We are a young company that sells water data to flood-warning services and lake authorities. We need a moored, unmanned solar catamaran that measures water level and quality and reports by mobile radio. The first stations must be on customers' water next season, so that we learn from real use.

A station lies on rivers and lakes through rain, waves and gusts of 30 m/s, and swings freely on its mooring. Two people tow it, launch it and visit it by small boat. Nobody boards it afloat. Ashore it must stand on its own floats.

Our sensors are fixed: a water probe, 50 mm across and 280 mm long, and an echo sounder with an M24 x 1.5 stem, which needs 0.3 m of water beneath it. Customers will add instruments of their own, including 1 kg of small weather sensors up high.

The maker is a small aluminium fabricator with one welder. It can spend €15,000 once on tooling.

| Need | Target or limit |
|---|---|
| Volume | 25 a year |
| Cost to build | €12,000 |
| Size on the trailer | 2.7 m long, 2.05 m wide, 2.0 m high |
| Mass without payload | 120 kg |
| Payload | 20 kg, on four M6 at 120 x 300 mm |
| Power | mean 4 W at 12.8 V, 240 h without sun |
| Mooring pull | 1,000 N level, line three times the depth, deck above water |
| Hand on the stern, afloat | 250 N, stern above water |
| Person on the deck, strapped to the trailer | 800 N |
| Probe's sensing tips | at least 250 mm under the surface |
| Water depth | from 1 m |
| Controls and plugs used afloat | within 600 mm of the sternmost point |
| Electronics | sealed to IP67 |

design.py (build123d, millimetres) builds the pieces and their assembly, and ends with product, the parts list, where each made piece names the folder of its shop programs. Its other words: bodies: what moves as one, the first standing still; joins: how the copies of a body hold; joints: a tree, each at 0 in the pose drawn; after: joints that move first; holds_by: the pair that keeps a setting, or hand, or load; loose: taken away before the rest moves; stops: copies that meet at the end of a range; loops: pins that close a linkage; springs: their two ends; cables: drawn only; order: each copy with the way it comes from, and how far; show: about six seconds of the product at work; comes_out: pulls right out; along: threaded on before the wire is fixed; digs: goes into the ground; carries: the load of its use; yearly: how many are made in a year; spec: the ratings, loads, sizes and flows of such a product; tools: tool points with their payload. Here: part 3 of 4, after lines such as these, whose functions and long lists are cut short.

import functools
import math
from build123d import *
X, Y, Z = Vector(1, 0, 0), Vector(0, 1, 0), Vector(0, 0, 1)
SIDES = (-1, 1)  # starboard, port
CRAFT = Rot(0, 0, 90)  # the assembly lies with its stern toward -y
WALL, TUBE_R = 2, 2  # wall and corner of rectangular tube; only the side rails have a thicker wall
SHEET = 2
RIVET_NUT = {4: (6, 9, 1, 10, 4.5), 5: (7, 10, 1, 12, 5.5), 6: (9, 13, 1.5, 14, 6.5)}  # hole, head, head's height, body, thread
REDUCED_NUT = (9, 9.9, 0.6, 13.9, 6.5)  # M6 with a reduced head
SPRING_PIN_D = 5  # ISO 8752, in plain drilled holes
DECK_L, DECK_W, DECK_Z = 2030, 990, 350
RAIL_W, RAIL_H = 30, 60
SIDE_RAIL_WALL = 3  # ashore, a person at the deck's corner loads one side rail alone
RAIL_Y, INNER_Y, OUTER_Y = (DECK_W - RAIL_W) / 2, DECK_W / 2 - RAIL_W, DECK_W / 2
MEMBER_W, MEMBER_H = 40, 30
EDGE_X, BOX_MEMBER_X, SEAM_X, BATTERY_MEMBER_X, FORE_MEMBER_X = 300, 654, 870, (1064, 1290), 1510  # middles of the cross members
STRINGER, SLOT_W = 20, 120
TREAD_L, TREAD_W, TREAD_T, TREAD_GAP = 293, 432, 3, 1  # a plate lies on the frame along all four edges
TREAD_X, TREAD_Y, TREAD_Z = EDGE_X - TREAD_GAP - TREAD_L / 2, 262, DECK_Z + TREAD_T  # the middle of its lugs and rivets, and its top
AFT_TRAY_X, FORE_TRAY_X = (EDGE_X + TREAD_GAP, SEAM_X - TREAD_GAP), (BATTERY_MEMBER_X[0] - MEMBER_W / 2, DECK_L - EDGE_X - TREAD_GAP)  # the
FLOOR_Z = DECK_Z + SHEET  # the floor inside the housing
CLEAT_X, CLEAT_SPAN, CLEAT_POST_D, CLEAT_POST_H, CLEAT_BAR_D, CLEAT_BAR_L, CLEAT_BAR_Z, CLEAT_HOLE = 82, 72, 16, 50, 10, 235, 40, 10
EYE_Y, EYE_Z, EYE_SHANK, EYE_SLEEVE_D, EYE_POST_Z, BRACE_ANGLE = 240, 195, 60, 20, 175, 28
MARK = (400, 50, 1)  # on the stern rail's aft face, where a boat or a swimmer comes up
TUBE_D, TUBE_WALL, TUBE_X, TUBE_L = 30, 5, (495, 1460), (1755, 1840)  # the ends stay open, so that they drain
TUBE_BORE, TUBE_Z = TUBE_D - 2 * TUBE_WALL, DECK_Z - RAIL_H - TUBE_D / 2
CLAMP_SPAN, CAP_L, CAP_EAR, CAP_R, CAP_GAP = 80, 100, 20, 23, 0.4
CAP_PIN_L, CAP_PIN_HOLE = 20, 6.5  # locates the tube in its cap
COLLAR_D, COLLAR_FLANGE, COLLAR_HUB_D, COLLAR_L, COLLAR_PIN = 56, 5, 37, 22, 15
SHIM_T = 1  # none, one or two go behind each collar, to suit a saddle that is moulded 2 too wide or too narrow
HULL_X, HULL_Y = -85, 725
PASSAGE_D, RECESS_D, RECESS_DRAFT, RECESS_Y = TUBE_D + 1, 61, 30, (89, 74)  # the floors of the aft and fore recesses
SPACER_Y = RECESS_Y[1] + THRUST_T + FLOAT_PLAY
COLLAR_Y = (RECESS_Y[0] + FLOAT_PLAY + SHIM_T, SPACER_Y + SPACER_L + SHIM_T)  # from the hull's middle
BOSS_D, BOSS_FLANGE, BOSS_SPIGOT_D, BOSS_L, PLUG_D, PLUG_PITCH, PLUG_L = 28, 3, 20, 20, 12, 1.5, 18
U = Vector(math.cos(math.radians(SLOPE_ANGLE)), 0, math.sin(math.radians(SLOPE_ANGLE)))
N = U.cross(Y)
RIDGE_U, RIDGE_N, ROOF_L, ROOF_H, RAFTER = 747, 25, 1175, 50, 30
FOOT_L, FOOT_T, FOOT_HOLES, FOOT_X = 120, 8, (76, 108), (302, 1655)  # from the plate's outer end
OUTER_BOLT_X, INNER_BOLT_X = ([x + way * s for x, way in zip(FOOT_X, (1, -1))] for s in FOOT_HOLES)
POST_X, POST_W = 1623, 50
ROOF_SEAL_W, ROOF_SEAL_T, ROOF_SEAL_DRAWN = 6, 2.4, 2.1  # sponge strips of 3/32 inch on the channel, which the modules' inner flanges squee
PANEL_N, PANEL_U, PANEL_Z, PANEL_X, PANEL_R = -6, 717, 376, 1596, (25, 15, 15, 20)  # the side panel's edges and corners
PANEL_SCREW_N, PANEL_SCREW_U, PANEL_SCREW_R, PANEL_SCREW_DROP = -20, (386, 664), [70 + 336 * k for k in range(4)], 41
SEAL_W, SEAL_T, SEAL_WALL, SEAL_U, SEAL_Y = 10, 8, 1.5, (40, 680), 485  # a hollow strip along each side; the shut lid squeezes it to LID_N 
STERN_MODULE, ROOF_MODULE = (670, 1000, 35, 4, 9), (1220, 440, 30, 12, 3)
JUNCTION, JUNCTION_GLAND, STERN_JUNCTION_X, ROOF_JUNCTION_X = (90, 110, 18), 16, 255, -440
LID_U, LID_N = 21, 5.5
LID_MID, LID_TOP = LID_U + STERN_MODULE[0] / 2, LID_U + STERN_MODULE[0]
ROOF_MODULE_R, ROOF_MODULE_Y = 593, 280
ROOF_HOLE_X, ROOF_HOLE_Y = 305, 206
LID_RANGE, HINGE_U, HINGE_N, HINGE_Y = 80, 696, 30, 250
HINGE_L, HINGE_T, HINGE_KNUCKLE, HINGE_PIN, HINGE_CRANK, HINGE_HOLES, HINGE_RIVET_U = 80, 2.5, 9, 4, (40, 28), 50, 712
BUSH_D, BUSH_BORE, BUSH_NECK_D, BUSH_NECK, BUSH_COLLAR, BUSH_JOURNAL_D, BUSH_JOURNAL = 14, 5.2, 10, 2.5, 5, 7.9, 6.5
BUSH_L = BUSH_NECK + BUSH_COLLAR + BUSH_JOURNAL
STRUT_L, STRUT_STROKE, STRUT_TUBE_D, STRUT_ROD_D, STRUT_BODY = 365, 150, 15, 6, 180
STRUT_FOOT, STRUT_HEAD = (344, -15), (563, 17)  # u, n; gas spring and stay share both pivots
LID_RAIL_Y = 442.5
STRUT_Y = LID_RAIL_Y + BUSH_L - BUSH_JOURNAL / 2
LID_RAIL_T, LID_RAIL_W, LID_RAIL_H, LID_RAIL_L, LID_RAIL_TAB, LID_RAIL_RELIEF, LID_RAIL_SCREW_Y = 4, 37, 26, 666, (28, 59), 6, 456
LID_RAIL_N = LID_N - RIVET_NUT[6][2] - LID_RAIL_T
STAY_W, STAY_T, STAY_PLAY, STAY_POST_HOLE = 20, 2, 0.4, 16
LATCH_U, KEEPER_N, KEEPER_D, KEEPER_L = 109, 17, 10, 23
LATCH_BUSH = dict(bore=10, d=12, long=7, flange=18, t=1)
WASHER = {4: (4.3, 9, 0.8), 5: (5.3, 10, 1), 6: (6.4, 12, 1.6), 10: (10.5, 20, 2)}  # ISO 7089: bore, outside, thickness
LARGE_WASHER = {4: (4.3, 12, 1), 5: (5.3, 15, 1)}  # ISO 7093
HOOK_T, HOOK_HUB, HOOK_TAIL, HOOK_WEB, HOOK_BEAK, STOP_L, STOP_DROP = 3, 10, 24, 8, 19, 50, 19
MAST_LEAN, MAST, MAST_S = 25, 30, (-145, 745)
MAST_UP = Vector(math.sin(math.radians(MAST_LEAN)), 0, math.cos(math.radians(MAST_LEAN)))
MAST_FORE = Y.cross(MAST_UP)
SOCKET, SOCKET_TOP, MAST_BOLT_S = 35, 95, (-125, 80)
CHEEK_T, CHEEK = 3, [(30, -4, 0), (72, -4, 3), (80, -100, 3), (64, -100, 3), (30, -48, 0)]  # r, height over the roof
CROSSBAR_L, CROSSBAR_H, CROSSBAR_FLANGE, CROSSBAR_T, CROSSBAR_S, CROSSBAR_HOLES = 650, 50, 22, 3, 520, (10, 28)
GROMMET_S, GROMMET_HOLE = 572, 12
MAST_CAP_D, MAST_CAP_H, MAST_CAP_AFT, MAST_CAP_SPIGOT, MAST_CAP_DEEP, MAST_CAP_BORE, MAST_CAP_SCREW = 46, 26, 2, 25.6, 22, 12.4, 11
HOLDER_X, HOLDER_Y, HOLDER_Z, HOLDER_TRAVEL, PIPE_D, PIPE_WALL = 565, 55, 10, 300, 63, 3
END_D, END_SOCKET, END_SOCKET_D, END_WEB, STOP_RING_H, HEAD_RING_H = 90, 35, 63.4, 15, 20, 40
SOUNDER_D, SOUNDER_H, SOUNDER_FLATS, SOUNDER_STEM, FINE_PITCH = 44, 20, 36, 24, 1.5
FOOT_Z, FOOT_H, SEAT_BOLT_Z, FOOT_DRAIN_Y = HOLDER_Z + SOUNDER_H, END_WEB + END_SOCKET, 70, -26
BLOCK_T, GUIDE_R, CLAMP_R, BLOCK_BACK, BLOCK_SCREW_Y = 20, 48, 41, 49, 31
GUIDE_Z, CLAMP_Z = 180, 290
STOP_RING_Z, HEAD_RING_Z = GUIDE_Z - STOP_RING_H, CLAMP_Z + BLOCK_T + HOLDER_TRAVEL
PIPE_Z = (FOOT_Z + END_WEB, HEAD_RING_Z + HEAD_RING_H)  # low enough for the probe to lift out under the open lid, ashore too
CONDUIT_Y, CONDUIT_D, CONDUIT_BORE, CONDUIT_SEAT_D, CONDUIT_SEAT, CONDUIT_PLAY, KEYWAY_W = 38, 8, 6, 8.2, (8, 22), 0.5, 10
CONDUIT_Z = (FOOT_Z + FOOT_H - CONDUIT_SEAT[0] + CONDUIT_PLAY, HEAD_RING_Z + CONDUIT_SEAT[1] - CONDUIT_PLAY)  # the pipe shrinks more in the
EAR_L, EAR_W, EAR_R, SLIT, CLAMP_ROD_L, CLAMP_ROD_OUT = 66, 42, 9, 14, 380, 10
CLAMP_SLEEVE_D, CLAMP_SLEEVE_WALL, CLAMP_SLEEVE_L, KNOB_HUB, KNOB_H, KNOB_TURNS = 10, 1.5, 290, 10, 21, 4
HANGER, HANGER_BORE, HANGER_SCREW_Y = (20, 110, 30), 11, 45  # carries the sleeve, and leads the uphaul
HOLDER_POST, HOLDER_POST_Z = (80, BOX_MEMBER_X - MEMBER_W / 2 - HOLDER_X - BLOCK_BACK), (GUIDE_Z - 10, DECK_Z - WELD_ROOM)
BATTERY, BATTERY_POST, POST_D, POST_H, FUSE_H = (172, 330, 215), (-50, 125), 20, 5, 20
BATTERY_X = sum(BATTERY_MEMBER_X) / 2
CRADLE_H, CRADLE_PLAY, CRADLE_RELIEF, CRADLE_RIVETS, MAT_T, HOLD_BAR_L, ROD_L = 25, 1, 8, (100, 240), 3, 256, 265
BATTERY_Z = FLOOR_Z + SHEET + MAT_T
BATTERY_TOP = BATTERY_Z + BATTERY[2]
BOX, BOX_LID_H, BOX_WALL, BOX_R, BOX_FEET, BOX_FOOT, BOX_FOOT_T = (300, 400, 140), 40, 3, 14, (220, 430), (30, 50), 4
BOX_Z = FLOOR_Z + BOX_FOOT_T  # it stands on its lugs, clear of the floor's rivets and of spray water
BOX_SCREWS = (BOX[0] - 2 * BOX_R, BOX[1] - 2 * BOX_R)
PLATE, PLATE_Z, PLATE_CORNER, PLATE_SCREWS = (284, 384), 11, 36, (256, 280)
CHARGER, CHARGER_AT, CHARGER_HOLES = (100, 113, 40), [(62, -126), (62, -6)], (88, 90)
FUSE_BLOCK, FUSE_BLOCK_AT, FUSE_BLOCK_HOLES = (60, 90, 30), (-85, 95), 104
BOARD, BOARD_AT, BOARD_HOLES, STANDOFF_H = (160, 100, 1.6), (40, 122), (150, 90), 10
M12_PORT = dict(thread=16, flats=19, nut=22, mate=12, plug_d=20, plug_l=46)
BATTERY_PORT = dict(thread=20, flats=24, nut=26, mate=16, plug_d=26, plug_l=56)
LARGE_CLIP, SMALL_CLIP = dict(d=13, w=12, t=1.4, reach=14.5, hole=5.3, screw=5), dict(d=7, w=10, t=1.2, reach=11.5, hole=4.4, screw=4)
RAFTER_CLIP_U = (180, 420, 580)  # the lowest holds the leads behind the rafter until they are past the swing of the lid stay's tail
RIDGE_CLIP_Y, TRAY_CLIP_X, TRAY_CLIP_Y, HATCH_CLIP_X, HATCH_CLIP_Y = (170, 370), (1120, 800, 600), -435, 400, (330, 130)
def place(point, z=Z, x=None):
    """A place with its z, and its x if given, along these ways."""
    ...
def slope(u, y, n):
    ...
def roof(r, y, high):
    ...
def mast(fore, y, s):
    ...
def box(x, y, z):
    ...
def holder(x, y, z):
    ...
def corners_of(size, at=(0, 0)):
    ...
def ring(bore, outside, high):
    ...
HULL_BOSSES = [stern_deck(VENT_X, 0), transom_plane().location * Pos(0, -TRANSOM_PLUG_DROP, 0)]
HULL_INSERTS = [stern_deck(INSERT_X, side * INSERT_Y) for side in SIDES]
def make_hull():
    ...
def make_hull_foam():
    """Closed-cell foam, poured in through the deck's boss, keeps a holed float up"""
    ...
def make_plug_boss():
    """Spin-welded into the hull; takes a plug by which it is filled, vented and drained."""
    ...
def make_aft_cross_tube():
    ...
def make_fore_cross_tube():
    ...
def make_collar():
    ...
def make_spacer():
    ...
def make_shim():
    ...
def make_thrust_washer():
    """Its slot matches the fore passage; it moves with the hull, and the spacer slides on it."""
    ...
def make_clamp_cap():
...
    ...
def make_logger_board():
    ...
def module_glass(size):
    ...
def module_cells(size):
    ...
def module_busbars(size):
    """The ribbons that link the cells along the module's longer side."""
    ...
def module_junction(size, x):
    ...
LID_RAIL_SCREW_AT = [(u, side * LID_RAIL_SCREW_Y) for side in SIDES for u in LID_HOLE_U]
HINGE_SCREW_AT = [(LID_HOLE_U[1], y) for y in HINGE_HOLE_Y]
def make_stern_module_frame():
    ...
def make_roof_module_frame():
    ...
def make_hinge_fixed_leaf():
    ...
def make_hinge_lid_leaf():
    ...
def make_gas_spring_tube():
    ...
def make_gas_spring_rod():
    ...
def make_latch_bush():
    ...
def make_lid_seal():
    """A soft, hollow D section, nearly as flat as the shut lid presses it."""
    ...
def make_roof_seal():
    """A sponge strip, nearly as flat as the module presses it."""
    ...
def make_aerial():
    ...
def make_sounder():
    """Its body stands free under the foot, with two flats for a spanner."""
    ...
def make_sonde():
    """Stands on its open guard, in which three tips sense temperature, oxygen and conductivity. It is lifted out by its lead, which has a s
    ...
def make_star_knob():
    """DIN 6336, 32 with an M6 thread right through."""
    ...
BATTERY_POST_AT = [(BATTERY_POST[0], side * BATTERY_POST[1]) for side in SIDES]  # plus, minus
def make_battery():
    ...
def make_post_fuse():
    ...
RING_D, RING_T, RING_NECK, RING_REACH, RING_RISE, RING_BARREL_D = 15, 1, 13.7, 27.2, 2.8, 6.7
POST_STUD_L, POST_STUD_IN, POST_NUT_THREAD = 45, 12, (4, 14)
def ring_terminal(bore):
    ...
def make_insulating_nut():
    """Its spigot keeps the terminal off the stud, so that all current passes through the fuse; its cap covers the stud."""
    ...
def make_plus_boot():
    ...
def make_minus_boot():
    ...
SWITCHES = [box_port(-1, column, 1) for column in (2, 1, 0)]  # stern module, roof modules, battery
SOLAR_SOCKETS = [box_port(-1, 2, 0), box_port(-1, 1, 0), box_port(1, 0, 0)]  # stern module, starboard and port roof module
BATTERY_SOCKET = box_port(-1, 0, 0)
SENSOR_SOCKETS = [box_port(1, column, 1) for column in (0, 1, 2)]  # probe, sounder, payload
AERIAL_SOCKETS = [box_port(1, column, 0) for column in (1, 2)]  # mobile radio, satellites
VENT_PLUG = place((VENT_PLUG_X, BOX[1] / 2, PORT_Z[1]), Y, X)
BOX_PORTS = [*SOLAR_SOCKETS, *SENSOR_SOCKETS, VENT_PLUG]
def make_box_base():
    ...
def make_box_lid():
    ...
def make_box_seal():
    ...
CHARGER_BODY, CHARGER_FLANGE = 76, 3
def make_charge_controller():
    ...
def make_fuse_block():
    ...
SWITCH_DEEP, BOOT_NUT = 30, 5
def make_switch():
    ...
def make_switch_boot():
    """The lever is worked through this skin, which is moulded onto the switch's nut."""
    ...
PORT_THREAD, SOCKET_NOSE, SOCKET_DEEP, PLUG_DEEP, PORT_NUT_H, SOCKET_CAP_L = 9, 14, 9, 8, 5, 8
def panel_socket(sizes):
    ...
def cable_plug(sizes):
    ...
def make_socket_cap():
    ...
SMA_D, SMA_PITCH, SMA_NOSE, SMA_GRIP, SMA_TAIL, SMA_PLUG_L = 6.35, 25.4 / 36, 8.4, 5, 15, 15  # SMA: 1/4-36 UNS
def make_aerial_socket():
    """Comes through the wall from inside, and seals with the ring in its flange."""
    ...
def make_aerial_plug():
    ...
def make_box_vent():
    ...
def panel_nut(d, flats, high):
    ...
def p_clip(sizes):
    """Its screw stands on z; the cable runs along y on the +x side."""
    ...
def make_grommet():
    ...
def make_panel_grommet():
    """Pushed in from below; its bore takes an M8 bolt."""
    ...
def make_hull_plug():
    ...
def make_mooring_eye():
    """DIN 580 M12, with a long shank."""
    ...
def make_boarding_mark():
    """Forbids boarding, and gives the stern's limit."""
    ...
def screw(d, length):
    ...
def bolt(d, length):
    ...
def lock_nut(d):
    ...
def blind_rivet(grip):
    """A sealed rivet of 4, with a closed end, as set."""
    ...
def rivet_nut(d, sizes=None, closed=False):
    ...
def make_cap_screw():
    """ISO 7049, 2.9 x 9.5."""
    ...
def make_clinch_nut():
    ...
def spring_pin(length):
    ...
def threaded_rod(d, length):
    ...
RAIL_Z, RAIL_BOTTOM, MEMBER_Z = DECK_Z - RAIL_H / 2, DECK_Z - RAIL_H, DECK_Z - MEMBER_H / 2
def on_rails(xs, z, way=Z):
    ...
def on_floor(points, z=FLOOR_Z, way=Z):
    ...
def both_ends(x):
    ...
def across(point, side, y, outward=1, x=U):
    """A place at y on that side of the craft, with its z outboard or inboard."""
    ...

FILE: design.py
STRINGERS = [Pos(x, side * (SLOT_W + STRINGER) / 2, DECK_Z - STRINGER / 2) for x in both_ends(RAIL_W + STRINGER_L / 2) for side in SIDES]
TREADS = [[Pos(TREAD_X, hand * TREAD_Y, DECK_Z), place((DECK_L - TREAD_X, -hand * TREAD_Y, DECK_Z), Z, -X)] for hand in SIDES]  # right, left
TREAD_RIVETS = [at * Pos(x, y, TREAD_T) for at in sum(TREADS, []) for x, y, _ in TREAD_HOLES]
TRAY_RIVETS = on_floor(AFT_TRAY_RIVETS + FORE_TRAY_RIVETS)
TOP_SLEEVES, CLEAT_SLEEVES = on_rails(TOP_SLEEVE_X, RAIL_BOTTOM + SIDE_RAIL_WALL), on_rails(CLEAT_POST_X, RAIL_BOTTOM)
SLEEVES = TOP_SLEEVES + CLEAT_SLEEVES
EYE_AT = [Vector(BATTERY_MEMBER_X[1], side * EYE_Y, EYE_Z) for side in SIDES]
BRACES = [Location((BATTERY_MEMBER_X[0] + MEMBER_W / 2, side * EYE_Y, MEMBER_Z - WALL), (0, BRACE_ANGLE, 0)) for side in SIDES]

HULLS = [Pos(HULL_X, side * HULL_Y, 0) for side in SIDES]
COLLAR_AT = [(k, side, way) for way in (-1, 1) for side in SIDES for k in (0, 1)]  # the inner ones first
COLLARS = [place((TUBE_X[k], side * (HULL_Y + way * COLLAR_Y[k]), TUBE_Z), side * way * Y, Z) for k, side, way in COLLAR_AT]
COLLAR_PINS = [(at * Pos(0, 0, COLLAR_PIN)).position for at in COLLARS]
SPACERS = [place((TUBE_X[1], side * (HULL_Y + way * SPACER_Y), TUBE_Z), side * way * Y) for way in (-1, 1) for side in SIDES]
THRUST_WASHERS = [place((TUBE_X[1], side * (HULL_Y + way * RECESS_Y[1]), TUBE_Z), side * way * Y, X) for way in (-1, 1) for side in SIDES]

ROOF_MODULES = [place(roof(ROOF_MODULE_R, side * ROOF_MODULE_Y, RIVET_NUT[6][2]), U, -N) for side in SIDES]
ROOF_NUTS = [at * Location((x, y, 0), (180, 0, 0)) for at in ROOF_MODULES for x, y in corners_of((2 * ROOF_HOLE_X, 2 * ROOF_HOLE_Y))]
ROOF_SCREWS = [at * Pos(0, 0, RIVET_NUT[6][2] + WALL) for at in ROOF_NUTS]
ROOF_SEALS = [place(roof(ROOF_L / 2, side * (STRIP_Y + ROOF_SEAL_W / 2 + 0.5), 0), U, -N) for side in SIDES]
PANELS = [place(PANEL_ORIGIN + side * (PANEL_Y + SHEET) * Y, -side * Y, side * X) for side in SIDES]
STRIPS = [place(slope(STRIP_U, side * STRIP_Y, RIDGE_N), N, side * Y) for side in SIDES]
STRIP_RIVETS = [at * Pos(x, y, SHEET) for at in STRIPS for x, y, _ in STRIP_HOLES]
MAST_TUBE, MAST_TIP = place(mast(0, 0, 0), -MAST_FORE, MAST_UP), mast(0, 0, MAST_S[1])
SOCKET_AFT = MAST / 2 + REDUCED_NUT[2] + WALL
CROSSBAR_AFT = MAST / 2 + RIVET_NUT[5][2] + CROSSBAR_T

LID = place(slope(LID_MID, 0, LID_N), N, U)
HINGES = [place(slope(HINGE_U, side * HINGE_Y, HINGE_N), N, U) for side in SIDES]
HINGE_RIVETS = [place(slope(HINGE_RIVET_U, y, RIDGE_N - RAFTER - HINGE_T), -N) for y in HINGE_HOLE_Y]
LID_RAILS = [place(slope(LID_MID, side * LID_RAIL_EDGE_Y, LID_RAIL_N), N, side * U) for side in SIDES]
STRUT_TOP, STRUT_BOTTOM = (slope(u, 0, n) for u, n in (STRUT_HEAD, STRUT_FOOT))
STRUT_WAY, STAY_Y = (STRUT_BOTTOM - STRUT_TOP).normalized(), LID_RAIL_Y + BUSH_NECK / 2
PIVOTS = [across(point, side, LID_RAIL_Y) for point in (STRUT_TOP, STRUT_BOTTOM) for side in SIDES]
LATCH, KEEPER = slope(LATCH_U, 0, PANEL_SCREW_N), slope(LATCH_U, 0, KEEPER_N)
SPINDLES = [across(LATCH, side, OUTER_Y + LATCH_BUSH["t"], -1, N) for side in SIDES]
LATCH_BUSHES = [across(LATCH, side, y, way) for y, way in ((OUTER_Y, 1), (INNER_Y, -1)) for side in SIDES]
LATCH_SPRINGS = [at * Pos(0, 0, LATCH_WASHER_Z + WASHER[10][2]) for at in SPINDLES]
HOOK_Y = OUTER_Y + LATCH_BUSH["t"] - SPINDLE_SHOULDER - HOOK_T / 2

SONDE_Z = SEAT_BOLT_Z + 3
SONDE_LIFT = PIPE_Z[1] - SONDE_Z + 10  # clear of the pipe, and with the holder up still under the open lid
ON_HOLDER = place(holder(0, 0, 0), Z, -X)
KNOB_X = EAR_W / 2 + CLAMP_SLEEVE_L + WASHER[6][2]
KNOB = holder(KNOB_X, HOLDER_Y, CLAMP_ROD_Z)
BLOCK_SCREWS = [place(holder(-BLOCK_BACK - WALL, y, z), X) for y, z in BLOCK_SCREW_AT]
HANGER_NUTS = on_floor([(EDGE_X, side * HANGER_SCREW_Y) for side in SIDES], DECK_Z - MEMBER_H, -Z)
HANGER_WASHERS = [at * Pos(0, 0, RIVET_NUT[5][2] + HANGER[2]) for at in HANGER_NUTS]
POSTS = [Vector(BATTERY_X + x, y, BATTERY_TOP + POST_H) for x, y in BATTERY_POST_AT]
TERMINALS = [POSTS[0] + FUSE_H * Z, POSTS[1]]
ROD_TOP = BATTERY_TOP + STRINGER + 12

IN_BOX, PLATE_TOP = Pos(box(0, 0, 0)), PLATE_Z + SHEET
BOX_LID = place(box(0, 0, BOX[2] + BOX_LID_H), -Z, X)
BOARD_Z = PLATE_Z + STANDOFF_H
UNIT_SCREW_AT = CHARGER_SCREW_AT + FUSE_SCREW_AT


def on_clamp_rod(x, way=1):
    """A place so far aft of the holder's axis, facing aft or with way -1 forward."""
    return place(holder(x, HOLDER_Y, CLAMP_ROD_Z), -way * X, Z)


def in_box(points, z, way=Z):
    return [place(box(x, y, z), way, X) for x, y in points]


# Cable clips, each placed on the face that takes its rivet nut
RAFTER_CLIPS = [[place(slope(u, side * RAIL_Y, -RAFTER), -N, -side * Y) for u in RAFTER_CLIP_U[::-1]] for side in SIDES]
RIDGE_CLIPS = [[place(slope(BEAM_U, side * y, RIDGE_N - RAFTER), -N, -U) for y in RIDGE_CLIP_Y] for side in SIDES]
TRAY_CLIPS, HATCH_CLIPS = ([place((x, y, FLOOR_Z), Z, way) for x, y in points] for points, way in ((TRAY_CLIP_AT, -Y), (HATCH_CLIP_AT, -X)))
LARGE_CLIPS, SMALL_CLIPS = TRAY_CLIPS + HATCH_CLIPS + RAFTER_CLIPS[0] + RAFTER_CLIPS[1], RIDGE_CLIPS[0] + RIDGE_CLIPS[1]


def clip_stack(clip):
    """The heights of a clip, of its washer and of its screw over that face."""
    nut, legs = RIVET_NUT[clip["screw"]][2], 2 * clip["t"]
    return Pos(0, 0, nut), Pos(0, 0, nut + legs), Pos(0, 0, nut + legs + WASHER[clip["screw"]][2])


if __name__ == "__main__":
    rivet, tread_rivet, hinge_rivet, nut_m5, nut_m6 = blind_rivet(SHEET + WALL), blind_rivet(TREAD_T + WALL), blind_rivet(HINGE_T + WALL), lock_nut(5), lock_nut(6)
    insert_m4, insert_m5, insert_m6, socket_insert, hull_insert = rivet_nut(4), rivet_nut(5), rivet_nut(6), rivet_nut(6, REDUCED_NUT), rivet_nut(6, closed=True)
    washer_m4, washer_m5, washer_m10, hook_washer, stay_washer = ring(*WASHER[4]), ring(*WASHER[5]), ring(*WASHER[10]), ring(*LARGE_WASHER[4]), ring(*LARGE_WASHER[5])
    end_rail, edge_member, cross_member, stringer, sleeve = make_end_rail(), make_edge_member(), make_cross_member(), make_stringer(), make_crush_sleeve()
    right_tread, left_tread, cleat_post, cleat_bar = make_right_tread_plate(), make_left_tread_plate(), make_cleat_post(), make_cleat_bar()
    eye, eye_post, eye_brace, eye_sleeve, roof_seal = make_mooring_eye(), make_mooring_post(), make_mooring_brace(), make_eye_sleeve(), make_roof_seal()
    hull, hull_foam, plug_boss, hull_plug = make_hull(), make_hull_foam(), make_plug_boss(), make_hull_plug()
    clamp_cap, cap_pin, collar, spacer, shim, thrust_washer = make_clamp_cap(), spring_pin(CAP_PIN_L), make_collar(), make_spacer(), make_shim(), make_thrust_washer()
    fore_post, foot_plate, cheek, ridge_strip, panel_grommet, lid_seal = make_fore_post(), make_foot_plate(), make_mast_cheek(), make_ridge_strip(), make_panel_grommet(), make_lid_seal()
    roof_frame, roof_glass, roof_cells, roof_busbars, roof_junction = make_roof_module_frame(), module_glass(ROOF_MODULE), module_cells(ROOF_MODULE), module_busbars(ROOF_MODULE), module_junction(ROOF_MODULE, ROOF_JUNCTION_X)
    fixed_leaf, lid_leaf, spring_tube, spring_rod, bush = make_hinge_fixed_leaf(), make_hinge_lid_leaf(), make_gas_spring_tube(), make_gas_spring_rod(), make_pivot_bush()
    stay, stay_post, keeper, spindle, hook, stop_pin = make_lid_stay(), make_stay_post(), make_keeper_pin(), make_latch_spindle(), make_latch_hook(), spring_pin(STOP_L)
    latch_bush, latch_spring = make_latch_bush(), make_latch_spring()
    rod, controller, clinch_nut, standoff = threaded_rod(6, ROD_L), make_charge_controller(), make_clinch_nut(), ring(3, STANDOFF_HOLE, STANDOFF_H)
    switch, boot, socket, plug = make_switch(), make_switch_boot(), panel_socket(M12_PORT), cable_plug(M12_PORT)
    gland_nut, battery_nut = (panel_nut(sizes["thread"], sizes["nut"], PORT_NUT_H) for sizes in (M12_PORT, BATTERY_PORT))
    boot_nut, aerial_socket, aerial_nut, aerial_plug = panel_nut(12, 17, BOOT_NUT), make_aerial_socket(), panel_nut(SMA_D, 8, 2), make_aerial_plug()
    large_clip, small_clip, large_stack, small_stack = p_clip(LARGE_CLIP), p_clip(SMALL_CLIP), clip_stack(LARGE_CLIP), clip_stack(SMALL_CLIP)

    assembly = Compound(children=[
        CRAFT * Pos(0, -RAIL_Y, RAIL_Z) * make_starboard_rail(),  # Starboard rail-1
        CRAFT * Pos(0, RAIL_Y, RAIL_Z) * make_port_rail(),  # Port rail-1
        CRAFT * place((RAIL_W / 2, 0, RAIL_Z), Z, -Y) * end_rail,  # Stern rail-1
        CRAFT * place((DECK_L - RAIL_W / 2, 0, RAIL_Z), Z, Y) * end_rail,  # Bow rail-1
        CRAFT * place((0, 0, RAIL_Z), -X, -Y) * make_boarding_mark(),  # Boarding mark-1
        *[CRAFT * place((x, 0, MEMBER_Z), Z, Y) * edge_member for x in (*both_ends(EDGE_X), SEAM_X)],  # Edge member
        *[CRAFT * place((x, 0, MEMBER_Z), Z, Y) * cross_member for x in (BOX_MEMBER_X, *BATTERY_MEMBER_X, FORE_MEMBER_X)],  # Cross member
        CRAFT * place(holder(-BLOCK_BACK - HOLDER_POST[1] / 2, 0, 0), -X, Z) * make_holder_post(),  # Holder post-1
        *[CRAFT * place((p.X, p.Y, 0), X, Z) * eye_post for p in EYE_AT],  # Mooring post
        *[CRAFT * at * eye_brace for at in BRACES],  # Mooring brace
        *[CRAFT * place(p - MEMBER_W / 2 * X, X) * eye_sleeve for p in EYE_AT],  # Eye sleeve
        *[CRAFT * place(p + MEMBER_W / 2 * X, X, Z) * eye for p in EYE_AT],  # Mooring eye
        *[CRAFT * place(p - MEMBER_W / 2 * X, -X, Y) * lock_nut(12) for p in EYE_AT],  # Eye nut
        *[CRAFT * at * stringer for at in STRINGERS],  # Stringer
        *[CRAFT * at * sleeve for at in SLEEVES],  # Crush sleeve
        *[CRAFT * at * cleat_post for at in on_rails(CLEAT_POST_X, TREAD_Z)],  # Cleat post
        *[CRAFT * at * Rot(0, 90, 0) * cleat_bar for at in on_rails(both_ends(CLEAT_X), TREAD_Z + CLEAT_BAR_Z)],  # Cleat bar
        *[CRAFT * at * screw(8, 80) for at in on_rails(CLEAT_POST_X, RAIL_BOTTOM, -Z)],  # Cleat screw
        *[CRAFT * at * right_tread for at in TREADS[0]],  # Right tread plate
        *[CRAFT * at * left_tread for at in TREADS[1]],  # Left tread plate
        *[CRAFT * at * tread_rivet for at in TREAD_RIVETS],  # Tread rivet
        CRAFT * Pos(AFT_TRAY_X[0], 0, DECK_Z) * make_aft_tray(),  # Aft tray-1
        CRAFT * Pos(FORE_TRAY_X[0], 0, DECK_Z) * make_fore_tray(),  # Fore tray-1
        *[CRAFT * at * rivet for at in TRAY_RIVETS],  # Tray rivet
        *[CRAFT * at * insert_m6 for at in on_floor(PAYLOAD_NUT_AT)],  # Payload rivet nut

        CRAFT * place((TUBE_X[0], 0, TUBE_Z), Z, Y) * make_aft_cross_tube(),  # Aft cross tube-1
        CRAFT * place((TUBE_X[1], 0, TUBE_Z), Z, Y) * make_fore_cross_tube(),  # Fore cross tube-1
        *[CRAFT * at * Pos(0, 0, -RAIL_W / 2) * clamp_cap for at in on_rails(TUBE_X, TUBE_Z, -Y)],  # Clamp cap
        *[CRAFT * at * cap_pin for at in on_rails(TUBE_X, TUBE_Z - CAP_R)],  # Cap pin
        *[CRAFT * at * screw(8, 80) for at in on_rails(CLAMP_BOLT_X, DECK_Z)],  # Clamp bolt
        *[CRAFT * at * collar for at in COLLARS],  # Collar
        *[CRAFT * at * Pos(0, 0, -SHIM_T) * shim for at in COLLARS],  # Shim
        *[CRAFT * Pos(p + COLLAR_HUB_D / 2 * Z) * screw(5, 45) for p in COLLAR_PINS],  # Collar bolt
        *[CRAFT * place(p - COLLAR_HUB_D / 2 * Z, -Z, X) * nut_m5 for p in COLLAR_PINS],  # Collar nut
        *[CRAFT * at * spacer for at in SPACERS],  # Spacer
        *[CRAFT * at * thrust_washer for at in THRUST_WASHERS],  # Thrust washer
        *[CRAFT * at * hull for at in HULLS],  # Hull
        *[CRAFT * at * hull_foam for at in HULLS],  # Hull foam
        *[CRAFT * at * seat * plug_boss for at in HULLS for seat in HULL_BOSSES],  # Plug boss
        *[CRAFT * at * seat * Pos(0, 0, BOSS_FLANGE) * hull_plug for at in HULLS for seat in HULL_BOSSES],  # Hull plug
        *[CRAFT * at * seat * hull_insert for at in HULLS for seat in HULL_INSERTS],  # Hull insert

        CRAFT * ON_HOLDER * Pos(0, 0, GUIDE_Z) * make_guide_block(),  # Guide block-1
        CRAFT * ON_HOLDER * Pos(0, 0, CLAMP_Z) * make_clamp_block(),  # Clamp block-1
        *[CRAFT * at * screw(6, 16) for at in BLOCK_SCREWS],  # Block screw
        CRAFT * on_clamp_rod(-EAR_W / 2 - CLAMP_ROD_OUT, -1) * threaded_rod(6, CLAMP_ROD_L),  # Clamp rod-1
        *[CRAFT * at * nut_m6 for at in (on_clamp_rod(-EAR_W / 2, -1), on_clamp_rod(KNOB_X + KNOB_H + KNOB_TURNS))],  # Clamp rod nut
        CRAFT * on_clamp_rod(EAR_W / 2) * make_clamp_sleeve(),  # Clamp sleeve-1
        CRAFT * on_clamp_rod(EAR_W / 2 + CLAMP_SLEEVE_L) * ring(*WASHER[6]),  # Knob washer-1
        CRAFT * on_clamp_rod(KNOB_X) * make_star_knob(),  # Star knob-1
        CRAFT * Pos(EDGE_X, 0, HANGER_Z) * make_rod_hanger(),  # Rod hanger-1
        *[CRAFT * at * insert_m5 for at in HANGER_NUTS],  # Hanger rivet nut
        *[CRAFT * at * washer_m5 for at in HANGER_WASHERS],  # Hanger washer
        *[CRAFT * at * Pos(0, 0, WASHER[5][2]) * screw(5, 45) for at in HANGER_WASHERS],  # Hanger screw
        CRAFT * ON_HOLDER * Pos(0, 0, PIPE_Z[0]) * make_holder_pipe(),  # Holder pipe-1
        CRAFT * ON_HOLDER * Pos(0, 0, FOOT_Z) * make_holder_foot(),  # Holder foot-1
        CRAFT * place(holder(END_D / 2, 0, SEAT_BOLT_Z), -X) * bolt(6, 100),  # Seat bolt-1
        CRAFT * place(holder(-END_D / 2, 0, SEAT_BOLT_Z), X) * nut_m6,  # Seat nut-1
        CRAFT * ON_HOLDER * Pos(0, 0, HOLDER_Z) * make_sounder(),  # Echo sounder-1
        CRAFT * ON_HOLDER * Pos(0, CONDUIT_Y, CONDUIT_Z[0]) * make_lead_conduit(),  # Lead conduit-1
        CRAFT * ON_HOLDER * Pos(0, 0, STOP_RING_Z) * make_stop_ring(),  # Stop ring-1
        CRAFT * ON_HOLDER * Pos(0, 0, HEAD_RING_Z) * make_head_ring(),  # Head ring-1
        *[CRAFT * place(holder(way * END_D / 2, 0, z), -way * X) * screw(4, 16) for way in (1, -1) for z in RING_SCREW_Z],  # Stop ring screw
        CRAFT * ON_HOLDER * Pos(0, 0, SONDE_Z) * make_sonde(),  # Water probe-1

        CRAFT * Pos(BATTERY_X, 0, FLOOR_Z) * make_battery_cradle(),  # Battery cradle-1
        *[CRAFT * at * rivet for at in on_floor(CRADLE_RIVET_AT, FLOOR_Z + SHEET)],  # Cradle rivet
        CRAFT * Pos(BATTERY_X, 0, FLOOR_Z + SHEET) * make_battery_mat(),  # Battery mat-1
        CRAFT * Pos(BATTERY_X, 0, BATTERY_Z) * make_battery(),  # Battery-1
        CRAFT * Pos(BATTERY_X, 0, BATTERY_TOP + STRINGER / 2) * make_hold_down_bar(),  # Hold-down bar-1
        *[CRAFT * at * rod for at in on_floor(ROD_AT, ROD_TOP)],  # Tie rod
        *[CRAFT * at * nut_m6 for z, way in ((BATTERY_TOP + STRINGER, Z), (FLOOR_Z, Z), (DECK_Z - WALL, -Z)) for at in on_floor(ROD_AT, z, way)],  # Tie rod nut
        CRAFT * Pos(POSTS[0] + (POST_STUD_L - POST_STUD_IN) * Z) * threaded_rod(8, POST_STUD_L),  # Plus post stud-1
        CRAFT * Pos(POSTS[0]) * make_post_fuse(),  # Main fuse-1
        CRAFT * place(TERMINALS[0], Z, -X) * ring_terminal(10.5),  # Plus terminal-1
        CRAFT * place(TERMINALS[1], Z, -X) * ring_terminal(8.4),  # Minus terminal-1
        CRAFT * Pos(TERMINALS[0] + RING_T * Z) * make_insulating_nut(),  # Insulating nut-1
        CRAFT * Pos(TERMINALS[1] + RING_T * Z) * screw(8, 16),  # Minus post screw-1
        CRAFT * place(POSTS[0] - POST_H * Z, Z, -X) * make_plus_boot(),  # Plus boot-1
        CRAFT * place(POSTS[1] - POST_H * Z, Z, -X) * make_minus_boot(),  # Minus boot-1

        CRAFT * IN_BOX * make_box_base(),  # Box base-1
        CRAFT * BOX_LID * make_box_lid(),  # Box lid-1
        CRAFT * BOX_LID * make_box_seal(),  # Box seal-1
        *[CRAFT * at * screw(5, 50) for at in in_box(corners_of(BOX_SCREWS), BOX[2] + BOX_LID_H)],  # Box lid screw
        *[CRAFT * at * screw(6, 16) for at in on_floor(BOX_BOLT_AT, BOX_Z)],  # Box bolt
        *[CRAFT * at * nut_m6 for at in on_floor(BOX_BOLT_AT, DECK_Z, -Z)],  # Box nut
        CRAFT * Pos(box(0, 0, PLATE_Z)) * make_mounting_plate(),  # Mounting plate-1
        *[CRAFT * at * screw(4, 10) for at in in_box(PLATE_SCREW_AT, PLATE_TOP)],  # Plate screw
        *[CRAFT * at * clinch_nut for at in in_box(UNIT_SCREW_AT, PLATE_Z, -Z)],  # Clinch nut
        *[CRAFT * at * standoff for at in in_box(STANDOFF_AT, PLATE_Z)],  # Standoff
        *[CRAFT * at * controller for at in in_box(CHARGER_AT, PLATE_TOP)],  # Charge controller
        CRAFT * Pos(box(*FUSE_BLOCK_AT, PLATE_TOP)) * make_fuse_block(),  # Fuse block-1
        *[CRAFT * at * screw(4, 10) for at in in_box(UNIT_SCREW_AT, PLATE_TOP + CHARGER_FLANGE)],  # Unit screw
        CRAFT * Pos(box(*BOARD_AT, BOARD_Z)) * make_logger_board(),  # Logger board-1
        *[CRAFT * at * screw(3, 6) for at in in_box(STANDOFF_AT, BOARD_Z + BOARD[2])],  # Board screw
        *[CRAFT * IN_BOX * at * switch for at in SWITCHES],  # Isolator switch
        *[CRAFT * IN_BOX * at * boot_nut for at in SWITCHES],  # Switch boot nut
        *[CRAFT * IN_BOX * at * boot for at in SWITCHES],  # Switch boot
        *[CRAFT * IN_BOX * at * socket for at in SOLAR_SOCKETS],  # Solar socket
        *[CRAFT * IN_BOX * at * Pos(0, 0, SOCKET_NOSE) * plug for at in SOLAR_SOCKETS],  # Solar plug
        CRAFT * IN_BOX * BATTERY_SOCKET * panel_socket(BATTERY_PORT),  # Battery socket-1
        CRAFT * IN_BOX * BATTERY_SOCKET * Pos(0, 0, -BOX_WALL) * Rot(180, 0, 0) * battery_nut,  # Battery socket nut-1
        CRAFT * IN_BOX * BATTERY_SOCKET * Pos(0, 0, SOCKET_NOSE) * cable_plug(BATTERY_PORT),  # Battery plug-1
        *[CRAFT * IN_BOX * at * socket for at in SENSOR_SOCKETS],  # Sensor socket
        *[CRAFT * IN_BOX * at * Pos(0, 0, SOCKET_NOSE) * plug for at in SENSOR_SOCKETS[:2]],  # Sensor plug
        CRAFT * IN_BOX * SENSOR_SOCKETS[2] * Pos(0, 0, SOCKET_NOSE) * make_socket_cap(),  # Socket cap-1
        *[CRAFT * IN_BOX * at * aerial_socket for at in AERIAL_SOCKETS],  # Aerial socket
        *[CRAFT * IN_BOX * at * aerial_nut for at in AERIAL_SOCKETS],  # Aerial socket nut
        *[CRAFT * IN_BOX * at * Pos(0, 0, SMA_NOSE) * aerial_plug for at in AERIAL_SOCKETS],  # Aerial plug
        CRAFT * IN_BOX * VENT_PLUG * make_box_vent(),  # Box vent-1
        *[CRAFT * IN_BOX * at * Pos(0, 0, -BOX_WALL) * Rot(180, 0, 0) * gland_nut for at in BOX_PORTS],  # Gland nut

        CRAFT * place(roof(RAFTER / 2, 0, -ROOF_H / 2), U, -Y) * make_ridge_beam(),  # Ridge beam-1
        *[CRAFT * at * ridge_strip for at in STRIPS],  # Ridge strip
        *[CRAFT * at * rivet for at in STRIP_RIVETS],  # Strip rivet
        CRAFT * place(roof(ROOF_L - RAFTER / 2, 0, -ROOF_H / 2), U, Y) * make_eave_beam(),  # Eave beam-1
        CRAFT * place(roof(0, -RAIL_Y, -ROOF_H / 2), U, -N) * make_starboard_roof_rafter(),  # Starboard roof rafter-1
        CRAFT * place(roof(0, RAIL_Y, -ROOF_H / 2), U, -N) * make_port_roof_rafter(),  # Port roof rafter-1
        CRAFT * place(slope(0, -RAIL_Y, -RAFTER / 2), N, U) * make_starboard_steep_rafter(),  # Starboard steep rafter-1
        CRAFT * place(slope(0, RAIL_Y, -RAFTER / 2), N, U) * make_port_steep_rafter(),  # Port steep rafter-1
        *[CRAFT * place((POST_X, side * RAIL_Y, DECK_Z + FOOT_T), X, Z) * fore_post for side in SIDES],  # Fore post
        *[CRAFT * place((x, side * RAIL_Y, DECK_Z), Z, way) * foot_plate for x, way in zip(FOOT_X, (X, -X)) for side in SIDES],  # Foot plate
        *[CRAFT * at * screw(8, 80) for at in on_rails(OUTER_BOLT_X, RAIL_BOTTOM, -Z)],  # Foot bolt
        *[CRAFT * at * bolt(8, 100) for at in on_rails(INNER_BOLT_X, RAIL_BOTTOM, -Z)],  # Long foot bolt
        *[CRAFT * at * lock_nut(8) for xs in (OUTER_BOLT_X, INNER_BOLT_X) for at in on_rails(xs, DECK_Z + FOOT_T)],  # Foot nut
        CRAFT * place(roof(RAFTER, 0, 0), -U, -N) * make_roof_channel(),  # Roof channel-1
        *[CRAFT * at * roof_seal for at in ROOF_SEALS],  # Roof seal
        CRAFT * MAST_TUBE * Pos(0, 0, SOCKET_AFT - SOCKET / 2) * make_mast_socket(),  # Mast socket-1
        *[CRAFT * place(roof(0, side * (SOCKET + CHEEK_T) / 2 + CHEEK_T / 2, 0), -Y, -N) * cheek for side in SIDES],  # Mast cheek
        *[CRAFT * at * roof_frame for at in ROOF_MODULES],  # Roof module frame
        *[CRAFT * at * roof_glass for at in ROOF_MODULES],  # Roof module glass
        *[CRAFT * at * roof_cells for at in ROOF_MODULES],  # Roof module cells
        *[CRAFT * at * roof_busbars for at in ROOF_MODULES],  # Roof module busbars
        *[CRAFT * at * roof_junction for at in ROOF_MODULES],  # Roof module junction box
        *[CRAFT * at * insert_m6 for at in ROOF_NUTS],  # Roof rivet nut
        *[CRAFT * at * screw(6, 20) for at in ROOF_SCREWS],  # Roof screw
        *[CRAFT * at * insert_m5 for at in LARGE_CLIPS],  # Large clip rivet nut
        *[CRAFT * at * large_stack[0] * large_clip for at in LARGE_CLIPS],  # Large clip
        *[CRAFT * at * large_stack[1] * washer_m5 for at in LARGE_CLIPS],  # Large clip washer
        *[CRAFT * at * large_stack[2] * screw(5, 16) for at in LARGE_CLIPS],  # Large clip screw
        *[CRAFT * at * insert_m4 for at in SMALL_CLIPS],  # Small clip rivet nut
        *[CRAFT * at * small_stack[0] * small_clip for at in SMALL_CLIPS],  # Small clip
        *[CRAFT * at * small_stack[1] * washer_m4 for at in SMALL_CLIPS],  # Small clip washer
        *[CRAFT * at * small_stack[2] * screw(4, 16) for at in SMALL_CLIPS],  # Small clip screw
        *[CRAFT * across(p, side, OUTER_Y) * insert_m5 for side in SIDES for p in PANEL_SCREWS],  # Panel rivet nut
        CRAFT * PANELS[0] * make_starboard_side_panel(),  # Starboard side panel-1
        CRAFT * PANELS[1] * make_port_side_panel(),  # Port side panel-1
        *[CRAFT * at * panel_grommet for at in on_rails(INNER_BOLT_X, PANEL_Z + SHEET)],  # Panel grommet
        *[CRAFT * across(p, side, PANEL_Y + SHEET) * screw(5, 16) for side in SIDES for p in PANEL_SCREWS],  # Panel screw

        CRAFT * MAST_TUBE * make_mast(),  # Mast-1
        *[CRAFT * place(mast(-MAST / 2, 0, s), -MAST_FORE) * socket_insert for s in MAST_BOLT_S],  # Mast foot rivet nut
        *[CRAFT * place(mast(-SOCKET_AFT, 0, s), -MAST_FORE) * screw(6, 16) for s in MAST_BOLT_S],  # Mast screw
        CRAFT * place(mast(-CROSSBAR_AFT, 0, CROSSBAR_S - CROSSBAR_H / 2), MAST_FORE, Y) * make_crossbar(),  # Crossbar-1
        *[CRAFT * place(mast(-CROSSBAR_AFT, 0, s), -MAST_FORE) * screw(5, 16) for s in CROSSBAR_BOLT_S],  # Crossbar screw
        *[CRAFT * place(mast(-MAST / 2, 0, s), -MAST_FORE) * insert_m5 for s in CROSSBAR_BOLT_S],  # Crossbar rivet nut

        CRAFT * place(mast(-MAST / 2, 0, GROMMET_S), -MAST_FORE) * make_grommet(),  # Grommet-1
        CRAFT * Pos(MAST_TIP) * make_mast_cap(),  # Mast cap-1
        CRAFT * place(mast(0, MAST / 2, MAST_S[1] - MAST_CAP_SCREW), Y) * make_cap_screw(),  # Cap screw-1
        CRAFT * Pos(MAST_TIP + AERIAL_SEAT) * make_aerial(),  # Aerial-1

        *[CRAFT * place(slope(SEAL_U[0], side * SEAL_Y, 0), N, U) * lid_seal for side in SIDES],  # Lid seal
        *[CRAFT * at * fixed_leaf for at in HINGES],  # Hinge fixed leaf
        *[CRAFT * at * lid_leaf for at in HINGES],  # Hinge lid leaf
        *[CRAFT * at * hinge_rivet for at in HINGE_RIVETS],  # Hinge rivet
        CRAFT * LID * make_stern_module_frame(),  # Stern module frame-1
        CRAFT * LID * module_glass(STERN_MODULE),  # Stern module glass-1
        CRAFT * LID * module_cells(STERN_MODULE),  # Stern module cells-1
        CRAFT * LID * module_busbars(STERN_MODULE),  # Stern module busbars-1
        CRAFT * LID * module_junction(STERN_MODULE, STERN_JUNCTION_X),  # Stern module junction box-1
        *[CRAFT * place(slope(u, y, LID_N), -N) * insert_m6 for u, y in LID_RAIL_SCREW_AT + HINGE_SCREW_AT],  # Lid rivet nut
        *[CRAFT * place(slope(u, y, LID_N - RIVET_NUT[6][2] - HINGE_T), -N) * screw(6, 20) for u, y in HINGE_SCREW_AT],  # Hinge screw
        CRAFT * LID_RAILS[0] * make_starboard_lid_rail(),  # Starboard lid rail-1
        CRAFT * LID_RAILS[1] * make_port_lid_rail(),  # Port lid rail-1
        *[CRAFT * place(slope(u, y, LID_RAIL_N), -N) * screw(6, 20) for u, y in LID_RAIL_SCREW_AT],  # Lid rail screw
        *[CRAFT * across(KEEPER, side, LID_RAIL_Y) * keeper for side in SIDES],  # Keeper pin
        *[CRAFT * across(KEEPER, side, LID_RAIL_Y - LID_RAIL_T, -1) * screw(5, 12) for side in SIDES],  # Keeper screw
        *[CRAFT * place(STRUT_TOP + side * STRUT_Y * Y, STRUT_WAY, Y.cross(STRUT_WAY)) * spring_tube for side in SIDES],  # Gas spring tube
        *[CRAFT * place(STRUT_BOTTOM + side * STRUT_Y * Y, -STRUT_WAY, STRUT_WAY.cross(Y)) * spring_rod for side in SIDES],  # Gas spring rod
        *[CRAFT * place(STRUT_TOP + (side * STAY_Y - STAY_T / 2) * Y, Y, STRUT_WAY) * stay for side in SIDES],  # Lid stay
        *[CRAFT * across(STRUT_BOTTOM, side, OUTER_Y - STAY_POST_L) * stay_post for side in SIDES],  # Stay post
        *[CRAFT * at * bush for at in PIVOTS],  # Pivot bush
        *[CRAFT * at * Pos(0, 0, BUSH_L) * washer_m5 for at in PIVOTS],  # Pivot washer
        *[CRAFT * at * Pos(0, 0, BUSH_L + WASHER[5][2]) * screw(5, 30) for at in PIVOTS[:2]],  # Pivot screw
        *[CRAFT * across(STRUT_TOP, side, LID_RAIL_Y - LID_RAIL_T, -1) * nut_m5 for side in SIDES],  # Pivot nut
        *[CRAFT * across(STRUT_BOTTOM, side, LID_RAIL_Y, -1) * stay_washer for side in SIDES],  # Stay washer
        *[CRAFT * across(STRUT_BOTTOM, side, LID_RAIL_Y - LARGE_WASHER[5][2], -1) * screw(5, 30) for side in SIDES],  # Stay post screw
        *[CRAFT * at * latch_bush for at in LATCH_BUSHES],  # Latch bush
        *[CRAFT * at * spindle for at in SPINDLES],  # Latch spindle
        *[CRAFT * at * Pos(0, 0, LATCH_WASHER_Z) * washer_m10 for at in SPINDLES],  # Latch washer
        *[CRAFT * at * latch_spring for at in LATCH_SPRINGS],  # Latch spring
        *[CRAFT * place(LATCH + (side * HOOK_Y - HOOK_T / 2) * Y, Y, N) * hook for side in SIDES],  # Latch hook
        *[CRAFT * at * Pos(0, 0, SPINDLE_SHOULDER + HOOK_T) * hook_washer for at in SPINDLES],  # Hook washer
        *[CRAFT * at * Pos(0, 0, SPINDLE_SHOULDER + HOOK_T + LARGE_WASHER[4][2]) * screw(4, 10) for at in SPINDLES],  # Hook screw
        *[CRAFT * across(slope(STOP_AT[0], 0, STOP_AT[1]), side, OUTER_Y, -1) * stop_pin for side in SIDES],  # Stop pin
    ])


# ======== The product
TUBE_ALLOY, BAR_ALLOY, SHEET_ALLOY, STAINLESS, ACETAL = "aluminium 6063-T6", "aluminium 6061-T6", "aluminium 5052-H32", "stainless steel 316", "acetal (POM)"
MADE = {
    (TUBE_ALLOY, "aluminium"): [
        "Stern rail", "Bow rail", "Edge member", "Cross member", "Holder post", "Mooring post", "Mooring brace", "Stringer", "Hold-down bar",
        "Ridge beam", "Eave beam", "Starboard roof rafter", "Port roof rafter", "Starboard steep rafter", "Port steep rafter", "Fore post", "Mast socket", "Mast",
    ],
    (BAR_ALLOY, "aluminium"): ["Starboard rail", "Port rail", "Aft cross tube", "Fore cross tube", "Crush sleeve", "Eye sleeve", "Collar", "Clamp cap", "Clamp block", "Stay post"],
    (SHEET_ALLOY, "aluminium"): [
        "Right tread plate", "Left tread plate", "Aft tray", "Fore tray", "Foot plate", "Mast cheek", "Roof channel", "Starboard lid rail", "Port lid rail", "Battery cradle", "Mounting plate",
    ],
    (SHEET_ALLOY, "#34526e paint"): ["Starboard side panel", "Port side panel"],
    (SHEET_ALLOY, "black paint"): ["Crossbar", "Ridge strip"],
    (STAINLESS, "stainless steel"): ["Cleat post", "Cleat bar", "Keeper pin", "Latch spindle", "Latch hook", "Pivot bush", "Lid stay", "Lead conduit", "Clamp sleeve"],
    ("stainless steel 304", "stainless steel"): ["Latch spring"],
    ("HDPE", "#1240e0 plastic"): ["Hull", "Plug boss"],
    (ACETAL, "black plastic"): ["Spacer", "Shim", "Thrust washer", "Guide block", "Rod hanger"],
    ("PVC", "grey plastic"): ["Holder pipe", "Holder foot", "Stop ring", "Head ring"],
    ("ASA", "white plastic"): ["Mast cap"],
    ("rubber EPDM", "black rubber"): ["Battery mat"],
    ("FR4", "green"): ["Logger board"],
}
# These fasteners are stainless A4 and go in with a barrier paste where they meet aluminium. Screws that end in a metal thread
# without a nylon ring take medium threadlocker, but for those on the battery's posts and those in the box, whose plastic it would crack.
STANDARD = {
    "ISO7380 M3x6": ["Board screw"],
    "ISO7380 M4x10": ["Plate screw", "Unit screw", "Hook screw"],
    "ISO7380 M4x16": ["Small clip screw", "Stop ring screw"],
    "ISO7380 M5x12": ["Keeper screw"],
    "ISO7380 M5x16": ["Panel screw", "Crossbar screw", "Large clip screw"],
    "ISO7380 M5x30": ["Pivot screw", "Stay post screw"],
    "ISO7380 M5x45": ["Collar bolt", "Hanger screw"],
    "ISO7380 M5x50": ["Box lid screw"],
    "ISO7380 M6x16": ["Box bolt", "Block screw", "Mast screw"],
    "ISO7380 M6x20": ["Roof screw", "Hinge screw", "Lid rail screw"],
    "ISO7380 M8x16": ["Minus post screw"],
    "ISO7380 M8x80": ["Cleat screw", "Clamp bolt", "Foot bolt"],
    "ISO4017 M6x100": ["Seat bolt"],
    "ISO4017 M8x100": ["Long foot bolt"],
    "ISO7040 M5": ["Collar nut", "Pivot nut"],
    "ISO7040 M6": ["Tie rod nut", "Box nut", "Seat nut", "Clamp rod nut"],
    "ISO7040 M8": ["Foot nut"],
    "ISO7040 M12": ["Eye nut"],
    "ISO7089 M4": ["Small clip washer"],
    "ISO7089 M5": ["Pivot washer", "Large clip washer", "Hanger washer"],
    "ISO7089 M6": ["Knob washer"],
    "ISO7089 M10": ["Latch washer"],
    "TAPPING 2.9x9.5": ["Cap screw"],
    f"ROD M6x{ROD_L}": ["Tie rod"],
    f"ROD M6x{CLAMP_ROD_L}": ["Clamp rod"],
    f"ROD M8x{POST_STUD_L}": ["Plus post stud"],
}


def bought(name, material, finish, grams, *threads, **more):
    return dict(bought=name, material=material, finish=finish, grams=grams, **({"threads": list(threads)} if threads else {}), **more)


def thread(male, d, pitch, start, end, at=(0, 0)):
    return {"male": male, "d": d, "pitch": pitch, "from": [*at, start], "to": [*at, end]}


def insert(d, pitch, grams, kind="flat head, sheet 0.5-3", sizes=None):
    *_, body, length = sizes or RIVET_NUT[d]
    return bought(f"blind rivet nut M{d}, {kind}, stainless A4", STAINLESS, "stainless steel", grams, thread(False, d, pitch, length - body, -body))


def slotted_pin(length, grams):
    return bought(f"slotted spring pin ISO 8752 {SPRING_PIN_D} x {length}, heavy duty, stainless", "stainless spring steel 301", "stainless steel", grams)


def clip(sizes, grams):
    return bought("screw-down cable clamp for {d} mm, band {w} x {t}, screw M{screw}, nylon".format(**sizes), "PA6", "black plastic", grams)


def port_thread(sizes):
    return thread(True, sizes["thread"], FINE_PITCH, 0, -PORT_THREAD)


def port_socket(name, grams, sizes=M12_PORT):
    return bought(name, "brass", "nickel", grams, port_thread(sizes), thread(False, sizes["mate"], 1, SOCKET_NOSE, SOCKET_NOSE - SOCKET_DEEP))


def port_plug(name, grams, sizes=M12_PORT):
    return bought(name, "PA6", "black plastic", grams, thread(True, sizes["mate"], 1, 0, -PLUG_DEEP))


def port_nut(grams, sizes=M12_PORT):
    return bought(f"gland locknut M{sizes['thread']} x {FINE_PITCH}, nylon", "PA6", "light grey plastic", grams, thread(False, sizes["thread"], FINE_PITCH, 0, PORT_NUT_H))


def solar_module(part, size, watts, grams):
    """One bought unit."""
    name = f"framed solar panel 18 V {watts} W, {max(size[:2])} x {min(size[:2])} x {size[2]}, for 12 V"
    looks = {"frame": ("aluminium", "#e4e4e4 paint"), "glass": ("glass", "white"), "cells": ("silicon", "#0c0c14 plastic"), "busbars": ("copper", "#8c8c94 paint"), "junction box": ("ABS", "black plastic")}
    return {f"{part} {key}": bought(name, *look, weight) for (key, look), weight in zip(looks.items(), grams)}


HINGE_NAME = f"cranked hatch hinge {HINGE_L} x {HINGE_T}, pin {HINGE_PIN}, stainless A4"  # its supplier cranks and drills the leaves to these sizes
SPRING_NAME = f"gas spring 6/15 with M5 ends and eyes for a pin of 8, stroke {STRUT_STROKE}, length {STRUT_L}, 150 N, stainless"
BOX_NAME = "polycarbonate enclosure 400 x 300 x 180, IP67, with wall lugs"
BOOT_NAME = "toggle sealing boot with nut M12, IP67"
BOUGHT = {
    **solar_module("Stern module", STERN_MODULE, 100, (900, 5600, 250, 40, 110)),
    **solar_module("Roof module", ROOF_MODULE, 90, (830, 4500, 200, 30, 110)),
    **{
        name: bought("sealed blind rivet 4 x 9.5, closed end, dome, aluminium, grip 3.5 to 5", "aluminium AlMg3.5", "aluminium", 0.8, set=True)
        for name in ("Tread rivet", "Tray rivet", "Cradle rivet", "Hinge rivet", "Strip rivet")
    },
    "Small clip rivet nut": insert(4, 0.7, 1.4),
    **{name: insert(5, 0.8, 2) for name in ("Panel rivet nut", "Crossbar rivet nut", "Large clip rivet nut", "Hanger rivet nut")},
    **{name: insert(6, 1, 4.3) for name in ("Roof rivet nut", "Lid rivet nut", "Payload rivet nut")},
    "Mast foot rivet nut": insert(6, 1, 3.4, "reduced head, sheet 0.5-3", REDUCED_NUT),
    "Cap pin": slotted_pin(CAP_PIN_L, 1.8),
    "Stop pin": slotted_pin(STOP_L, 4.6),
    "Hook washer": bought("large washer ISO7093 M4, 12 x 1, stainless A4", STAINLESS, "stainless steel", 0.8),
    "Stay washer": bought("large washer ISO7093 M5, 15 x 1, stainless A4", STAINLESS, "stainless steel", 1.2),
    "Latch bush": bought("flanged plain bush {bore} x {d} x {long}, flange {flange}, plastic".format(**LATCH_BUSH), "filled pa6 with solid lubricant", "dark grey plastic", 0.56),
    "Lid seal": bought(f"self-adhesive hollow D seal {SEAL_W} x {SEAL_T}, soft EPDM sponge", "foam", "black rubber", 13),
    "Roof seal": bought(f"self-adhesive sealing tape {ROOF_SEAL_W} x {ROOF_SEAL_T}, closed-cell EPDM sponge", "foam", "black rubber", 2),
    "Panel grommet": bought("push-in rubber grommet for a 12 mm hole, bore 8, 2 mm panel", "rubber EPDM", "black rubber", 0.8),
    "Hull foam": bought("two-part polyurethane pouring resin, rigid and closed-cell, expands to 32 kg/m3", "polyurethane resin", "#e6d9a8 plastic", 3830),
    "Clinch nut": {"bought": "CLINCH M4"},
    "Standoff": {"bought": f"STANDOFF M3x{STANDOFF_H}"},
    "Hull insert": insert(6, 1, 5.5, "flat head with sealing ring, closed end, sheet 3-5.5"),  # spare fixings
    "Hull plug": bought("vent plug M12x1.5 with membrane and sealing ring, nylon, IP68", "PA6", "black plastic", 2, thread(True, PLUG_D, PLUG_PITCH, 0, -PLUG_L)),
    "Mooring eye": bought(f"eye bolt M12 with shank {EYE_SHANK}, 340 kg, stainless A4", STAINLESS, "stainless steel", 194, thread(True, 12, 1.75, 0, -EYE_SHANK)),
    "Boarding mark": bought("self-adhesive sign {} x {} x {}, rigid PVC, printed DO NOT BOARD, 25 KG AT MOST ON THE STERN".format(*MARK), "PVC", "#f2c200 plastic", 28),
    "Hinge fixed leaf": bought(HINGE_NAME, STAINLESS, "stainless steel", 135),
    "Hinge lid leaf": bought(HINGE_NAME, STAINLESS, "stainless steel", 95),
    "Gas spring tube": bought(SPRING_NAME, STAINLESS, "stainless steel", 90),
    "Gas spring rod": bought(SPRING_NAME, STAINLESS, "chrome", 47),
    "Star knob": bought("star knob 32, with a brass bush M6 right through, DIN 6336", "PA6", "black plastic", 13, thread(False, 6, 1, 0, KNOB_H)),
    "Echo sounder": bought("echo sounder 200 kHz, 0.3 to 50 m, RS-485, 12 V 0.5 W, IP68", "PVC", "black plastic", 110, thread(True, SOUNDER_STEM, FINE_PITCH, SOUNDER_H, SOUNDER_H + END_WEB)),
    "Water probe": bought("water probe for temperature, oxygen and conductivity, RS-485, 12 V 0.5 W, IP68", ACETAL, "black plastic", 560),
    "Aerial": bought("GNSS and LTE dome aerial 46 x 18, adhesive base, two coaxial leads, IP67", "ASA", "white plastic", 60),
    "Grommet": bought("closed rubber grommet for a 12 mm hole, 2 mm panel", "rubber EPDM", "black rubber", 1),
    "Battery": bought(
        "LiFePO4 battery 12.8 V 100 Ah, group 31, with protection circuit and thermistor, IP67", "ABS", "dark grey plastic", 10800,
        *[thread(False, 8, 1.25, BATTERY[2] + POST_H, BATTERY[2] + POST_H - 18, at) for at in BATTERY_POST_AT],
    ),
    "Main fuse": bought("battery terminal fuse 30 A 58 V, for a stud M8", "PA6", "red plastic", 22),
    "Insulating nut": bought("insulating cap nut M8 for a battery terminal fuse", "PA6", "red plastic", 14, thread(False, 8, 1.25, *POST_NUT_THREAD)),
    "Plus terminal": bought("cable lug M10 for 6 mm2 with adhesive heat-shrink seal, 48 A", "copper", "tin", 2.1),
    "Minus terminal": bought("cable lug M8 for 6 mm2 with adhesive heat-shrink seal, 48 A", "copper", "tin", 2.4),
    "Plus boot": bought("tall terminal boot for a battery post with its fuse, lead of 6", "rubber EPDM", "red rubber", 14),
    "Minus boot": bought("terminal boot for a battery post, lead of 6", "rubber EPDM", "black rubber", 8),
    "Box base": bought(
        BOX_NAME, "PC", "light grey plastic", 1380,
        *[thread(False, 4, 0.7, PLATE_Z, 2, at) for at in PLATE_SCREW_AT], *[thread(False, 5, 0.8, BOX[2], BOX[2] - 15, at) for at in corners_of(BOX_SCREWS)],
    ),
    "Box lid": bought(BOX_NAME, "PC", "light grey plastic", 680),
    "Box seal": bought(BOX_NAME, "foam", "black rubber", 3),
    "Charge controller": bought("MPPT solar charge controller 75 V 15 A, for 12 V", "PC", "blue plastic", 500),
    "Fuse block": bought("blade fuse block, 4 ways with minus bar, 32 V, fuses 20 A, 15 A and 2 A", "PA6", "black plastic", 130),
    "Isolator switch": bought("toggle switch M12, on-off, DPST, 30 A 12 V DC, 15 A 24 V DC", "bakelite", "black plastic", 35, thread(True, 12, 1, -BOX_WALL, 7)),
    "Switch boot": bought(BOOT_NAME, "silicone", "black rubber", 1),
    "Switch boot nut": bought(BOOT_NAME, "brass", "nickel", 5, thread(False, 12, 1, 0, BOOT_NUT)),
    # The power plugs are live when drawn, so theirs are the sleeves and the sockets' the pins.
    "Solar socket": port_socket("power socket M12 T, keyed, 4 pins, panel, 63 V, 12 A, IP67", 23),
    "Solar plug": port_plug("power plug M12 T, keyed, 4 sleeves, straight, screw terminals, 63 V, 12 A, IP67", 24),
    "Battery socket": port_socket("power socket, keyed, 2 pins, panel M20, 60 V, 30 A, IP68", 38, BATTERY_PORT),
    "Battery plug": port_plug("power plug, keyed, 2 sleeves, with a seal for two leads of 6 mm2, 60 V, 30 A, IP68", 42, BATTERY_PORT),
    "Battery socket nut": port_nut(2, BATTERY_PORT),
    "Sensor socket": port_socket("sensor socket M12 A, 5 pins, panel, 60 V, 4 A, IP67", 21),
    "Sensor plug": port_plug("sensor plug M12 A, 5 pins, straight, screw terminals, 60 V, 4 A, IP67", 18),
    "Socket cap": port_plug("sealing cap M12, IP67", 2),
    "Aerial socket": bought("SMA bulkhead socket with sealing ring, crimp, 50 ohm, IP67", "brass", "nickel", 5, thread(True, SMA_D, SMA_PITCH, -BOX_WALL, SMA_NOSE)),
    "Aerial socket nut": bought("panel nut 1/4-36 for an SMA socket", "brass", "nickel", 0.5, thread(False, SMA_D, SMA_PITCH, 0, 2)),
    "Aerial plug": bought("SMA plug, straight, crimp, 50 ohm, IP67", "brass", "nickel", 4, thread(False, SMA_D, SMA_PITCH, -SMA_GRIP, 0)),
    "Box vent": bought("pressure vent M16 x 1.5 with membrane, IP68", "PA6", "light grey plastic", 5, port_thread(M12_PORT)),
    "Gland nut": port_nut(1.3),
    "Large clip": clip(LARGE_CLIP, 1.4),
    "Small clip": clip(SMALL_CLIP, 0.7),
}


def folder(name):
    return "end_rail" if name in ("Stern rail", "Bow rail") else name.lower().replace(" ", "_").replace("-", "_")


def copies(name, last, first=1):
    return [f"{name}-{k}" for k in range(first, last + 1)]


def nth(k, *names):
    return [f"{name}-{k}" for name in names]
